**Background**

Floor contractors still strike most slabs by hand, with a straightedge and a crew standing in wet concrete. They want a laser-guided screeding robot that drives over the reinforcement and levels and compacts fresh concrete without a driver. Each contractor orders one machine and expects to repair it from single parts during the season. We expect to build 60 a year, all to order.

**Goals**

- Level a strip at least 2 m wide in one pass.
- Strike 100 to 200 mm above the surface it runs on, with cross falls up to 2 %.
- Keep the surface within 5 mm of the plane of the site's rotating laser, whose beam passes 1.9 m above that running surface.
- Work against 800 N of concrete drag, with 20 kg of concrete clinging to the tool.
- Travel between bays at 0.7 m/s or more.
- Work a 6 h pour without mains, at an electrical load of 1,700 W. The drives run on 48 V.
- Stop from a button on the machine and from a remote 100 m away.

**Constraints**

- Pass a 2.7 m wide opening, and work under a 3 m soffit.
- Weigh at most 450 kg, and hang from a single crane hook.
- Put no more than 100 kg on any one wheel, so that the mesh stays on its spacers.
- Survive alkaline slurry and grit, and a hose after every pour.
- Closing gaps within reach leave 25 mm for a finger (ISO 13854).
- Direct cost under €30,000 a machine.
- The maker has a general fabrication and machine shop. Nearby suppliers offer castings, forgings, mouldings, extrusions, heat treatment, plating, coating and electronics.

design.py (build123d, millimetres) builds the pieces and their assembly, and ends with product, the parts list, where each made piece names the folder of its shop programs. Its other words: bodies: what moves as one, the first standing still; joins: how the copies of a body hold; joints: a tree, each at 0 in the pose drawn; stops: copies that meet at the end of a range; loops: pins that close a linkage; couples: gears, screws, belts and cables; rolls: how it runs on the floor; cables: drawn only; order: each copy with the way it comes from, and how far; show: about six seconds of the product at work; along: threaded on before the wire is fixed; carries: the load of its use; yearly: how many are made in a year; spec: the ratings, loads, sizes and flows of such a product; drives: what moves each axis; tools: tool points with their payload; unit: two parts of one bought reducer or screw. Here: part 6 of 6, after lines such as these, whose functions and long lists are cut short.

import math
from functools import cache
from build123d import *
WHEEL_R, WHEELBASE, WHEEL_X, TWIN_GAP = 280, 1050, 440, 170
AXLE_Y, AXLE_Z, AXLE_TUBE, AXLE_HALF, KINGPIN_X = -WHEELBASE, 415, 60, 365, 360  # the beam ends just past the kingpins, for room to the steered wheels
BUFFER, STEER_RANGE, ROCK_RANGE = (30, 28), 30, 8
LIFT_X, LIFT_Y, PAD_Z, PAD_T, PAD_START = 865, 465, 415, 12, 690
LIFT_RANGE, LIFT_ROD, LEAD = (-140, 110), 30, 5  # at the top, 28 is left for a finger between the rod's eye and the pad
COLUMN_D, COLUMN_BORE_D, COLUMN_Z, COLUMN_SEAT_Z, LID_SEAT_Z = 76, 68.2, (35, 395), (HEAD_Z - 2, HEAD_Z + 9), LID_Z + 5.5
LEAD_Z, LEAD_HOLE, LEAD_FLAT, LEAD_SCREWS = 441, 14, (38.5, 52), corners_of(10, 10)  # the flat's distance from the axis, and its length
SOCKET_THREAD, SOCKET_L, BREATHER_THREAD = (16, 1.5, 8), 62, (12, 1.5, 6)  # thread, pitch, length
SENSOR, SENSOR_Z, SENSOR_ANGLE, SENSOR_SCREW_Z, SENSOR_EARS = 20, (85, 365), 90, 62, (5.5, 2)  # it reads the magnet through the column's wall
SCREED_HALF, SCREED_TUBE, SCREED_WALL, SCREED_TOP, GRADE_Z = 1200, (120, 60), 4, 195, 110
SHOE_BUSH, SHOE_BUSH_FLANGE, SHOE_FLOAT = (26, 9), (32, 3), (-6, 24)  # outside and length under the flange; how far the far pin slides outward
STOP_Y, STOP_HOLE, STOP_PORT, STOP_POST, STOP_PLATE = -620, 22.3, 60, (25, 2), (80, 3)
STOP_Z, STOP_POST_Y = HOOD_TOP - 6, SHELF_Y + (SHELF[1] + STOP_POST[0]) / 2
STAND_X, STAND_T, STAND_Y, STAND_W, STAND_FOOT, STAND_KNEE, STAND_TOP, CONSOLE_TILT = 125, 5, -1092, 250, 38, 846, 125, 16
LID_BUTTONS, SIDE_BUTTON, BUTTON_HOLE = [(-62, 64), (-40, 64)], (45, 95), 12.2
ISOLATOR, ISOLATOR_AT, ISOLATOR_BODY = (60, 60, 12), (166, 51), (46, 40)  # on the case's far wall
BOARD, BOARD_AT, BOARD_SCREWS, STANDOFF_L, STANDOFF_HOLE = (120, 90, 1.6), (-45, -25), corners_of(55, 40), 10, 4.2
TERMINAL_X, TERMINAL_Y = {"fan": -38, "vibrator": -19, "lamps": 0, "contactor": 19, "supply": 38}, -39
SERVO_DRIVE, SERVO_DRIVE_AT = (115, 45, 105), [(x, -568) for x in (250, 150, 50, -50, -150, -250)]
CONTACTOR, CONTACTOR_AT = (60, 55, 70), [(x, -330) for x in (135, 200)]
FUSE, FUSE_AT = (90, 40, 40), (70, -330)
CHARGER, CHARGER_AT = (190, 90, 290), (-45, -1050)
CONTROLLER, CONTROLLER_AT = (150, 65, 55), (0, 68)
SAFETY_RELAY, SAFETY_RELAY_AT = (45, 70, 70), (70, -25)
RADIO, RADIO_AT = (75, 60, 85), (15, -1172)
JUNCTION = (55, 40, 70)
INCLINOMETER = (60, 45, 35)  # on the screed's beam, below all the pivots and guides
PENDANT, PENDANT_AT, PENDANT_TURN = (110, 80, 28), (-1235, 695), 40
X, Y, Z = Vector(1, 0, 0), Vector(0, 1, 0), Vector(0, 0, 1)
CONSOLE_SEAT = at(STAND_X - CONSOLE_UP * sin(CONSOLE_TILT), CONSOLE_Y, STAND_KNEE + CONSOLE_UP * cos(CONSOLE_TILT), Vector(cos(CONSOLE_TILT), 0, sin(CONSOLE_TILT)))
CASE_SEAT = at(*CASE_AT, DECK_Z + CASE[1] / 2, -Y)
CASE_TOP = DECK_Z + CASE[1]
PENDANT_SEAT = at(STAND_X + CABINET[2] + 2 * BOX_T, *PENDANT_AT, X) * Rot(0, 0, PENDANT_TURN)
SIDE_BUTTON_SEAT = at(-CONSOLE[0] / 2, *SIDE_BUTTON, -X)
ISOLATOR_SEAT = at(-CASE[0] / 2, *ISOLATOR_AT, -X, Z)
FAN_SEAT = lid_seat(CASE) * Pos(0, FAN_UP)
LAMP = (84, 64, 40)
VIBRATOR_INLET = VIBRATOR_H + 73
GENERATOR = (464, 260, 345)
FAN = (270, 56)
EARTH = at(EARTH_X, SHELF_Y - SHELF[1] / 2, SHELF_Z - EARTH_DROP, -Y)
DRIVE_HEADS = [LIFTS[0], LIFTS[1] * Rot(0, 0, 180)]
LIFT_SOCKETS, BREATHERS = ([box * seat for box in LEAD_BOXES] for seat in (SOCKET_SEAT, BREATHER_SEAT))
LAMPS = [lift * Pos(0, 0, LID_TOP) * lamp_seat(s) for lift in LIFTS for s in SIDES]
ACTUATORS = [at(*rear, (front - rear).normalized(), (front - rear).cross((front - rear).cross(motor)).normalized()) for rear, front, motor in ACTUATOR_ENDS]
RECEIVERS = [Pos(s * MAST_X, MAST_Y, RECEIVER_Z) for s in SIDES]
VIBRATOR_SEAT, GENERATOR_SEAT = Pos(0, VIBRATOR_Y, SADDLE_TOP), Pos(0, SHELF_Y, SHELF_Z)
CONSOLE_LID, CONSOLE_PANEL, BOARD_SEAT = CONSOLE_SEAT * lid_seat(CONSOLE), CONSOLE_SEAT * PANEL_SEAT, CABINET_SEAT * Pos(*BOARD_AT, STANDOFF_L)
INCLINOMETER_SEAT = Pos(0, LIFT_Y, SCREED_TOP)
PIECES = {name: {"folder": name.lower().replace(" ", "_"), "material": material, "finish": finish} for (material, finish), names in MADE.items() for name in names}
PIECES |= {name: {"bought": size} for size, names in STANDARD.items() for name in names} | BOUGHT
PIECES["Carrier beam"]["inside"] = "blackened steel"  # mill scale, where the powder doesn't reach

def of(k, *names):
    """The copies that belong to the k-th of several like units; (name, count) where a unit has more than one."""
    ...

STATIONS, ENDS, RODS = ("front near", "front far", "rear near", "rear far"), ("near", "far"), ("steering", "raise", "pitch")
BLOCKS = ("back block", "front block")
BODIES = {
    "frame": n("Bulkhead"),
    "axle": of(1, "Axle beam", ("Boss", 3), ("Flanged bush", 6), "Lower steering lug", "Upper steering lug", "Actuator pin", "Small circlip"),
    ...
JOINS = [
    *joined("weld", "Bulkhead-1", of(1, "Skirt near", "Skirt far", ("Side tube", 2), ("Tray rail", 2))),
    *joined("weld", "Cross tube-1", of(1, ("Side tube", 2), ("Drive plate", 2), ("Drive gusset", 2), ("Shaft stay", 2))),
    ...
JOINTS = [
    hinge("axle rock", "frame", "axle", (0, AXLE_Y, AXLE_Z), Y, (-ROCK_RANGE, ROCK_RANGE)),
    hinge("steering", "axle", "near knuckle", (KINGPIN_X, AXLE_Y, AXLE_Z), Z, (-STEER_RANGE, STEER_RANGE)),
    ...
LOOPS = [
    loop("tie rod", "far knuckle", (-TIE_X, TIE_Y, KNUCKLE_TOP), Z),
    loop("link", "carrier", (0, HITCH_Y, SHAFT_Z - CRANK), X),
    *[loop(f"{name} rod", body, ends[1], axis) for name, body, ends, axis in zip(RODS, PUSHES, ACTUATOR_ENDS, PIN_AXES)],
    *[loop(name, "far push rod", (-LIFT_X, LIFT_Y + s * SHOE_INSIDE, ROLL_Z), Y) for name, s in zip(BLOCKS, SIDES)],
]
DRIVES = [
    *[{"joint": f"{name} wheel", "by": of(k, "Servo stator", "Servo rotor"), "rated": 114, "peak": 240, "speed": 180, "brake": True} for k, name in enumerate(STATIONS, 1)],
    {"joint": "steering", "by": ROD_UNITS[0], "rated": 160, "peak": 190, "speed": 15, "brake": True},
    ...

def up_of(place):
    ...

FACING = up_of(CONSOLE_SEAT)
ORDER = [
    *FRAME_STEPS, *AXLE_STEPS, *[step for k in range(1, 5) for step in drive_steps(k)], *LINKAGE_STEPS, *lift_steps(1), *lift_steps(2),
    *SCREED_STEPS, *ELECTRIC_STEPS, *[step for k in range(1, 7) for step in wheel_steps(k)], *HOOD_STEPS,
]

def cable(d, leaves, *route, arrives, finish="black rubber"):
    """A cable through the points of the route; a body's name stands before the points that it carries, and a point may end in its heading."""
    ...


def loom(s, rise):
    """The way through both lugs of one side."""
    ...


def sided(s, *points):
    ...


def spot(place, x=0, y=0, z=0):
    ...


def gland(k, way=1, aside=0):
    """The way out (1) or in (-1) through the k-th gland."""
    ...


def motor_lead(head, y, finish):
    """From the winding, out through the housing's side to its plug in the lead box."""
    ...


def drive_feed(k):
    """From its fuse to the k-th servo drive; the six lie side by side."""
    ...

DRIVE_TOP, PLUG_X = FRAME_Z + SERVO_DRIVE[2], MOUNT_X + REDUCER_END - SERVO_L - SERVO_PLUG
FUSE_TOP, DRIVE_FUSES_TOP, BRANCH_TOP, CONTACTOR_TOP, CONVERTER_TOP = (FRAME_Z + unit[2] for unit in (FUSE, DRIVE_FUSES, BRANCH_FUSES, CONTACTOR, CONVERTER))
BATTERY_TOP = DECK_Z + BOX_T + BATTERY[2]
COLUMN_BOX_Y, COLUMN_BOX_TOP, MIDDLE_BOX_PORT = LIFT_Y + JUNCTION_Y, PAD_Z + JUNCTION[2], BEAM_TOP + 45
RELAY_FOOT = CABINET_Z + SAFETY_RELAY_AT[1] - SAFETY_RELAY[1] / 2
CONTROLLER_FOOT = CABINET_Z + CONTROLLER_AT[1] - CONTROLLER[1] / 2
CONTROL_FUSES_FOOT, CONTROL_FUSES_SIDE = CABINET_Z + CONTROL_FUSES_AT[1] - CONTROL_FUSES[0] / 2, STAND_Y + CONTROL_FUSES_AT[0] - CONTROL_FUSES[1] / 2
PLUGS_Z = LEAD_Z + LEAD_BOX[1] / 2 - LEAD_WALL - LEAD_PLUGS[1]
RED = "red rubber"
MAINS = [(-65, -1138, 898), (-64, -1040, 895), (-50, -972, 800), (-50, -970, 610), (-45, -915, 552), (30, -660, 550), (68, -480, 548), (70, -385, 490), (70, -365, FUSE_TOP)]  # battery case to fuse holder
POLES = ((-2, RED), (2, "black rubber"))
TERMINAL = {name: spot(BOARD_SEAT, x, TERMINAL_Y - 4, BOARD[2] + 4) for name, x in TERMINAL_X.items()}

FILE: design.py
def side_cables(s, k):
    """What the near (k = 0) and the far side both have."""
    end, head, out = ENDS[k], DRIVE_HEADS[k], X * s
    front, back = (LAMPS[2 * k + j] * Pos(0, 0, LAMP[2] / 2) for j in (1, 0))
    past_units = ([(236, -510, 455), (236, -450, 445), (236, -370, 408), (232, -280, 402), (175, -232, 425), (105, -216, 420)], [(250, -510, 460), (215, -440, 462), (172, -360, 460), (115, -250, 448)])[k]
    return [
        # The front motor's cable follows the axle beam and turns back in a loop beside the kingpin, where steering hardly moves it
        cable(8, -Y, *sided(s, (155, -625, 445), (155, -698, 445), (135, -800, 440), (92, -900, 432)), "axle", *sided(s, (115, -1000, 418), (175, -1011.5, 415), (235, -1011.5, 410)),
              f"{end} knuckle", *sided(s, (250, -1000, 295), (150, -1002, 282), (70, -992, WHEEL_R), (42, -1021, WHEEL_R), (PLUG_X, AXLE_Y, WHEEL_R)), arrives=out),
        cable(8, Y, *sided(s, *past_units, (71, -215, 380), (68, -210, 345), (56, -160, 278), (44, -42, 266), (PLUG_X, 0, WHEEL_R)), arrives=out),
        cable(9, Z, *sided(s, (50, -603, DRIVE_TOP), (100, -590, 565), (240, -480, 585), (298, -280, 520)), *loom(s, 4.5), *sided(s, (262, 280, 392)), "carrier",
              *sided(s, (228, 345, 365), (225, 392, 470), (268, 428, 536), (349, 445, 535), (444, 440, 557), (560, 440, 551), (674, 440, 524), (790, 425, 529), (865, 412, 575), (932, 452, 615), (930, 525, 590), (882, COLUMN_BOX_Y, COLUMN_BOX_TOP)), arrives=-Z),
        cable(10, out, "carrier", *sided(s, (LIFT_X + JUNCTION[0] / 2, COLUMN_BOX_Y, 445), (938, 526, 488), (921, 486, 580), (920, 470, 690)), spot(LIFT_SOCKETS[k], z=SOCKET_L), arrives=Z, finish="#d5d6db rubber"),
        cable(6, Z, "carrier", spot(LIFT_SOCKETS[k], z=-SOCKET_THREAD[2]), spot(head, 60, 0, PLUGS_Z), arrives=Z),  # the socket's cores
        *[motor_lead(head, y, colour) for y, colour in ((-2.85, RED), (-0.95, "yellow rubber"), (0.95, "blue rubber"), (2.85, "grey rubber"))],  # three phases and the Hall sensors
        cable(2, out, "carrier", spot(head, 31, 0, LEAD_Z + 4), spot(head, 42, 0, LEAD_Z + 4), spot(head, 50, 0, PLUGS_Z), arrives=Z),  # brake; unplugged, it draws out with the lid
        cable(4, out, "carrier", *sided(s, (LIFT_X + SENSOR / 2, LIFT_Y + (COLUMN_D + SENSOR) / 2, 540), (892, 524, 522), (875, COLUMN_BOX_Y - 12, COLUMN_BOX_TOP)), arrives=-Z),
        cable(7, out, "carrier", (s * JUNCTION[0] / 2, LIFT_Y + 10, MIDDLE_BOX_PORT), (s * 120, LIFT_Y + 22, MIDDLE_BOX_PORT - 2),
              *sided(s, (320, 482, 526), (440, 470, 570), (560, 470, 560), (690, 480, 530), (790, 525, 545), (848, COLUMN_BOX_Y, COLUMN_BOX_TOP)), arrives=-Z),
        cable(4, out, "carrier", (s * JUNCTION[0] / 2, LIFT_Y - 8, MIDDLE_BOX_PORT), (s * 130, LIFT_Y - 12, MIDDLE_BOX_PORT - 3),
              *sided(s, (340, 460, 521), (523, 457, 562), (649, 460, 641), (756, 460, 714), (803, 455, 796), (796, 395, 900)), spot(front, -s * LAMP[0] / 2) + Z * -6, arrives=out),
        cable(4, -out, "carrier", spot(front, -s * LAMP[0] / 2) + Z * 6, *sided(s, (792, 400, 940), (792, 530, 935)), spot(back, -s * LAMP[0] / 2), arrives=out),
        # The receiver's cable hangs free; a slack loop behind the column lets the receiver go to the mast's top with the lift fully up
        cable(5, -Y, "screed", spot(RECEIVERS[k], 0, -78, 16), *sided(s, (1138, 330, 1715), (1125, 255, 1570), (1075, 255, 1350), (975, 330, 1205)), "carrier",
              *sided(s, (870, 425, 1140), (842, 452, 1060), (828, 470, 975), (810, 480, 880), (812, 515, 720), (812, 555, 615), (812, 605, 585), (820, 645, 625), (835, 615, 675), (855, 570, 645), (863, 557, 570), (LIFT_X, COLUMN_BOX_Y + 6, COLUMN_BOX_TOP)), arrives=-Z),
    ]


# Supply rails
#   230 V, 6.4 A: generator to charger by a three-core cord, 82 % of its rating; the generator's earth is bonded to the frame's stud.
#   48 V, charging at 1350 W: charger to a 40 A fuse in the fuse holder, behind the isolator, by 2 x 6 mm2. At 1700 W the battery gives the rest, 2.1 of its 2.9 kWh in 6 h.
#   48 V, 76 A rated and 174 A peak: battery (150 A fuse), isolator and fuse holder by 25 mm2 cores. From there 15 A goes to the converter, and 125 A through two contactors
#     in series to the bus bars of the drive fuses: 25 A to each servo drive by its own 2 x 2.5 mm2, and 40 A to the branch fuses by 2 x 6 mm2.
#   24 V, 15 A: converter to the control fuses in the cabinet by 2 x 2.5 mm2. They give 3 A each to the safety relay, the controller and the head's sensors;
#     the interface board hangs on their feed stud and has its own 10 A fuse. 3.3 V, 0.1 A: on the interface board.
# Drivers and inputs
#   Four wheel servos (11 A, 30 A peak) and two lift motors (6 A, 17 A peak), with their brakes and encoders or Hall sensors: one servo drive each, by one hybrid cable each.
#   Stroke sensors: height and both limits go to the lift's drive in that cable; they are supplied by the head loom, ahead of the contactors.
#   Steering, raise and pitch actuators (5 A) and vibrator (5 A): their own drivers, each on a 10 A branch fuse behind the contactors; the actuators are on CAN.
#   Contactor coils, vibrator start, fan and lamps: switches on the interface board.
#   The stop buttons over the hood and on the radio's transmitter go to the safety relay. It opens both contactors, whose mirror contacts it watches,
#     the safe-torque-off inputs of the six drives and the generator's two-core run input; the brakes fall in, and the engine, which runs only while that is closed, stops.
#   The isolator parts the battery from everything, the charger too; the relay then drops out and stops the engine.
#   For towing, the wheel brakes are released and the raise actuator is cranked by hand.
#   Laser receivers and inclinometer: 24 V and CAN in the head loom. Touch panel, buttons, pendant and radio: the controller.
CABLES = [
    cable(8, X, spot(GENERATOR_SEAT, GENERATOR[0] / 2 + 12, -62, 87), (274, -895, 678), (250, -938, 655), (180, -941, 640), (50, -950, 630), (10, -1005, 630), arrives=-Y),
    cable(4, X, spot(GENERATOR_SEAT, GENERATOR[0] / 2 + 6, -88, 48), (250, -912, 645), (238, -936, 632), spot(EARTH, 0, 20, 3), arrives=-Z, finish="#b5c334 rubber"),
    cable(4, X, spot(GENERATOR_SEAT, GENERATOR[0] / 2 + 6, -88, 130), (262, -912, 705), (248, -945, 640), (232, -958, 570), (222, -1010, 546), (210, -1090, 545), *gland(5, -1, 2.6), (191, -1062, 642), (189, -1033, RELAY_FOOT), arrives=Z),  # run input
    cable(12, Y, (-95, CHARGER_AT[1] + CHARGER[1] / 2, 575), (-80, -945, 558), (-58, -890, 552), (12, -660, 550), (50, -480, 548), (52, -390, 495), (58, -345, FUSE_TOP), arrives=-Z),
    cable(11, Z, (-125, -1198, BATTERY_TOP), spot(CASE_SEAT * ISOLATOR_SEAT, 0, 0, -ISOLATOR_BODY[1]) - Y * 12, arrives=-X, finish=RED),
    cable(11, X, spot(CASE_SEAT * ISOLATOR_SEAT, 0, 0, -ISOLATOR_BODY[1]) + Y * 6, (-108, -1179, 899), *[Vector(point) - X * 5.7 for point in MAINS], arrives=-Z, finish=RED),
    cable(11, Z, (-55, -1225, BATTERY_TOP), (-58, -1180, 901), *[Vector(point) + X * 5.7 for point in MAINS], arrives=-Z),
    cable(11, Z, (58, -298, FUSE_TOP), (58, -298, CONTACTOR_TOP, Z), (95, -304, 482), (132, -310, CONTACTOR_TOP), arrives=-Z, finish=RED),
    cable(11, Z, (130, -350, CONTACTOR_TOP), (167, -350, 482), (204, -350, CONTACTOR_TOP), arrives=-Z, finish=RED),
    cable(11, Z, (200, -310, CONTACTOR_TOP), (238, -308, 482), (276, -305, CONTACTOR_TOP, -Z), (276, -305, DRIVE_FUSES_TOP), arrives=-Z, finish=RED),
    cable(11, Z, (80, -335, FUSE_TOP), (100, -362, 478), (170, -385, 500), (245, -368, 480), (266, -350, DRIVE_FUSES_TOP), arrives=-Z),
    *[drive_feed(k) for k in range(len(SERVO_DRIVE_AT))],
    *[cable(6, Z, (x - 12, -583, DRIVE_TOP), (x - 50, -583, DRIVE_TOP + 30), (x - 88, -583, DRIVE_TOP), arrives=-Z) for x, _ in SERVO_DRIVE_AT[:-1]],  # CAN and safe torque off, from drive to drive
    cable(8, -X, (FUSE_AT[0] - FUSE[1] / 2, -300, 398), (-10, -275, 390), (-140, -272, 390), (-205, -290, 398), arrives=-X),
    cable(12, Z, (268, -268, DRIVE_FUSES_TOP), (215, -266, 470), (70, -268, 468), (-10, -300, 465), (-54, -320, BRANCH_TOP), arrives=-Z),
    *[cable(6, Z, (x, -340, BRANCH_TOP), (x, -310, 520), f"{name} actuator", spot(seat, -75, 0, 235), spot(seat, -52, 0, 172), arrives=-up_of(seat))
      for name, seat, x in (("raise", ACTUATORS[1], -76), ("pitch", ACTUATORS[2], -54))],
    cable(6, Z, (-76, -368, BRANCH_TOP), (-78, -400, 448), (-88, -465, 442), (-100, -540, 445), (-100, -700, 445), (-104, -850, 445), (-95, -960, 478), "axle", (-95, -1090, 474), (-100, -1165, 450),
          "steering actuator", spot(ACTUATORS[0], -52, 0, -15), spot(ACTUATORS[0], -52, 0, 22), arrives=X),
    cable(8, -Z, (153, -984, CONTROL_FUSES_FOOT), (153, -988, 668), *gland(3), (148, -985, 546), (125, -930, 546), (-80, -660, 560), (-235, -480, 545), (-265, -385, CONVERTER_TOP), arrives=-Z),
    cable(4, -Z, TERMINAL["contactor"], (160, -1095, 630), (172, -1055, 632), (175, -1030, RELAY_FOOT), arrives=Z),
    cable(7, -Z, (150, -1036, RELAY_FOOT), (152, -1055, 632), *gland(2), (140, -1040, 545), (135, -950, 555), (125, -660, 540), (140, -450, 552), (146, -345, 520), (147, -330, CONTACTOR_TOP), arrives=-Z),
    cable(5, X, (CONTACTOR_AT[0][0] + CONTACTOR[1] / 2, -330, 430), (CONTACTOR_AT[1][0] - CONTACTOR[1] / 2, -330, 430), arrives=X),  # second coil and mirror contact
    cable(6, Z, (215, -330, CONTACTOR_TOP), (218, -350, 520), (240, -450, 555), (258, -570, 548), (262, -603, DRIVE_TOP), arrives=-Z),
    cable(8, -Z, TERMINAL["lamps"], *gland(1), (168, -1095, 544), (172, -1000, 543), (165, -950, 541), (135, -890, 540), (80, -660, 565), (90, -470, 585), (280, -270, 548), *loom(1, -4.5), (235, 275, 380),
          "carrier", (130, 345, 360), (80, 395, 470), (45, 398, 535), (10, LIFT_Y - JUNCTION[1] / 2, 548), arrives=Y),
    cable(7, Z, (-76, -320, BRANCH_TOP), (-105, -290, 440), (-190, -240, 440), (-290, -185, 460), *loom(-1, -4.5), (-240, 275, 380), "carrier", (-160, 345, 360), (-100, 385, 480), (-45, 398, 535), (-10, LIFT_Y - JUNCTION[1] / 2, 545), arrives=Y),
    cable(4, Y, "carrier", (10, LIFT_Y + JUNCTION[1] / 2, 530), (-55, 560, 515), (-195, 625, 430), "screed", (-130, 665, 375), (-60, 610, 325), (-20, 535, 285), spot(INCLINOMETER_SEAT, 0, 10, INCLINOMETER[2]), arrives=-Z),
    cable(7, Y, "carrier", (-10, LIFT_Y + JUNCTION[1] / 2, 550), (-75, 565, 530), (-215, 640, 440), "screed", (-140, 690, 395), (-35, 680, 395), spot(VIBRATOR_SEAT, z=VIBRATOR_INLET), arrives=-Z),
    cable(5, -Z, (0, STOP_Y, STOP_Z - STOP_PLATE[1] - 55), (0, -636, 850, -Z), (0, -636, 720, -Z), (92, -622, 610), (104, -662, 558), (112, -735, 552), (140, -935, 565), (200, -990, 555), (203, -1090, 550), *gland(5, -1, -2.2), (184, -1060, 635), (180, -1035, RELAY_FOOT), arrives=Z),
    cable(7, -FACING, spot(CONSOLE_PANEL, 30, -38, -34), *gland(8), (205, -940, 875), (213, -953, 800), (215, -955, 620), (208, -975, 552), *gland(7, -1), (207, -1017, 650), (209, -1019, 700), (196, -1026, 738), (176, -1036, CONTROLLER_FOOT), arrives=Z),
    *[cable(1.5, -FACING, spot(CONSOLE_LID, x + pole, y, -16), spot(CONSOLE_LID, x + pole + 5, y - 18, -55), spot(CONSOLE_PANEL, x + pole + 15, 30, -34), arrives=FACING, finish=colour)
      for x, y in LID_BUTTONS for pole, colour in POLES],
    *[cable(1.5, Y, spot(CONSOLE_SEAT * SIDE_BUTTON_SEAT, pole, 0, -16), spot(CONSOLE_PANEL, -58, 35 + pole, -52), spot(CONSOLE_PANEL, -45, 10 + pole, -34), arrives=FACING, finish=colour) for pole, colour in POLES],
    cable(6, Z, (0, -1185, CASE_TOP + RADIO[2]), (-5, -1200, 1075), (-10, -1235, 1060), (10, -1228, 975), (90, -1230, 950), (170, -1208, 885), (228, -1172, 858), (240, -1138, 822), (238, -1100, 785), (237, -1066, 700), (236, -1068, 590), (215, -1072, 546),
          *gland(6, -1), (180, -1075, 680), (170, -1075, CONTROLLER_FOOT), arrives=Z),
    cable(6, X, spot(CASE_SEAT * FAN_SEAT, FAN[0] / 2, 0, 25), (105, -1268, 700), (115, -1245, 580), (135, -1212, 548), *gland(0, -1), TERMINAL["fan"], arrives=Z),
    cable(8, up_of(PENDANT_SEAT * Rot(-90, 0, 0)), spot(PENDANT_SEAT, 0, PENDANT[1] / 2, PENDANT[2] / 2), (225, -1305, 765), (165, -1340, 745), (100, -1352, 680), (55, -1354, 560), (15, -1354, 420), (-40, -1354, 352), (-80, -1354, 440),
          (-90, -1350, 560), (-110, -1335, 760), (-160, -1322, 880), (-150, -1290, 945), (-60, -1270, 965), (60, -1262, 950), (150, -1240, 925), (185, -1234, 833), (200, -1235, 700), (198, -1238, 580), (192, -1212, 545),
          *gland(4, -1), (180, -1170, 680), (170, -1150, CONTROLLER_FOOT), arrives=Z),
    cable(5, -Y, (161, CONTROL_FUSES_SIDE, 745), (164, -1040, 741), (166, -1062, 705), (164, -1066, 658), (151, -1084, 635), TERMINAL["supply"], arrives=Z),
    cable(4, Z, spot(BOARD_SEAT, TERMINAL_X["fan"], 4 - TERMINAL_Y, BOARD[2] + 4), (148, -1160, CONTROLLER_FOOT), arrives=Z),
    cable(3, Z, spot(BOARD_SEAT, TERMINAL_X["vibrator"], 4 - TERMINAL_Y, BOARD[2] + 4), (150, -1120, 745), (150, -1044, 715), arrives=Y),  # stop circuit to the board
    cable(3, -Y, (145, CONTROL_FUSES_SIDE, 745), (145, -1016, RELAY_FOOT + SAFETY_RELAY[1]), arrives=-Z),  # 24 V to the safety relay
    cable(5, -Y, (150, CONTROL_FUSES_SIDE, 768), (150, STAND_Y + CONTROLLER[0] / 2, 768), arrives=-Y),  # 24 V to the controller
    # These cores go on inside the multicore cables that leave by the glands
    cable(3, -Y, (153, CONTROL_FUSES_SIDE, 745), (157, -1060, 742), (160, -1112, 700), gland(1)[0], arrives=-Z),  # 24 V to the head's sensors
    cable(2, -Z, TERMINAL["vibrator"], (147, -1142, 628), gland(1)[0], arrives=-Z),
    *[cable(3, -Z, (166, y, CONTROLLER_FOOT), (164, y, 660), gland(k)[0], arrives=-Z) for k, y in ((1, -1130), (2, -1085))],  # CAN to the head and to the drives
    cable(3, -Z, (197, -1039, RELAY_FOOT), (197, -1056, 635), gland(6)[0], arrives=-Z),  # the radio's stop output
    *side_cables(1, 0),
    *side_cables(-1, 1),
]

product = {
    "name": "Laser-guided concrete screeding robot",
    "yearly": 60,
    "pieces": PIECES,
    "bodies": BODIES,
    "joins": JOINS,
    "joints": JOINTS,
    "loops": LOOPS,
    "stops": [
        {"joint": "axle rock", "at": -ROCK_RANGE, "between": ["Axle beam-1", "Axle buffer-1"]},
        {"joint": "axle rock", "at": ROCK_RANGE, "between": ["Axle beam-1", "Axle buffer-2"]},
        *[{"joint": f"{end} lift", "at": LIFT_RANGE[0], "between": of(k, "Slider", "Column foot")} for k, end in enumerate(ENDS, 1)],
        *[{"joint": f"{end} lift", "at": LIFT_RANGE[1], "between": of(k, "Slider", "Drive housing")} for k, end in enumerate(ENDS, 1)],
        *[{"joint": f"{name} float", "at": end, "between": [f"Slide block-{k}", "Floating shoe-1"]} for k, name in enumerate(BLOCKS, 1) for end in SHOE_FLOAT],
    ],
    "couples": [
        *[{"follows": f"{name} motor", "drive": f"{name} wheel", "ratio": 100, "between": of(k, "Reducer input", "Reducer output"), "unit": True} for k, name in enumerate(STATIONS, 1)],
        *[{"follows": f"{end} lift motor", "drive": f"{end} lift", "ratio": -360 / LEAD, "between": of(k, "Ball nut", "Ball screw"), "unit": True} for k, end in enumerate(ENDS, 1)],
    ],
    "drives": DRIVES,
    "tools": [{"on": "Blade-1", "at": [0, LIFT_Y - SCREED_TUBE[0] / 2, GRADE_Z], "payload_kg": 20}],  # concrete that clings to the head
    "rolls": {"along": [0, -1, 0], "wheels": [[f"{name} wheel", f"Tyre-{k}"] for k, name in enumerate(STATIONS, 1)]},
    "carries": [{"on": ["Blade-1"], "newtons": 800, "way": [0, 1, 0]}],  # drag of the concrete; the four wheels give 1600 N
    "cables": CABLES,
    "order": ORDER,
    "show": [
        {"move": {"near lift": -30, "far lift": -30}, "seconds": 0.6},
        {"move": {"roll": 500, "near lift": -10, "far lift": -45, "vibrator": 3600, "fan": 1800}, "seconds": 1.4, "steady": True},
        {"move": {"roll": 1000, "near lift": -40, "far lift": -15, "vibrator": 7200, "fan": 3600}, "seconds": 1.4, "steady": True},
        {"move": {"near lift": 100, "far lift": 100, "head raise": 22, "head pitch": 6}, "seconds": 1.2},
        {"move": {"steering": 28}, "seconds": 0.7},
        {"move": {"steering": 0, "near lift": 0, "far lift": 0, "head raise": 0, "head pitch": 0}, "seconds": 1.2},
    ],
    "spec": {"size": [2432, 2127, 2304], "grams": 350000, "volts": 48, "watts": 1700, "run_hours": 6},
}
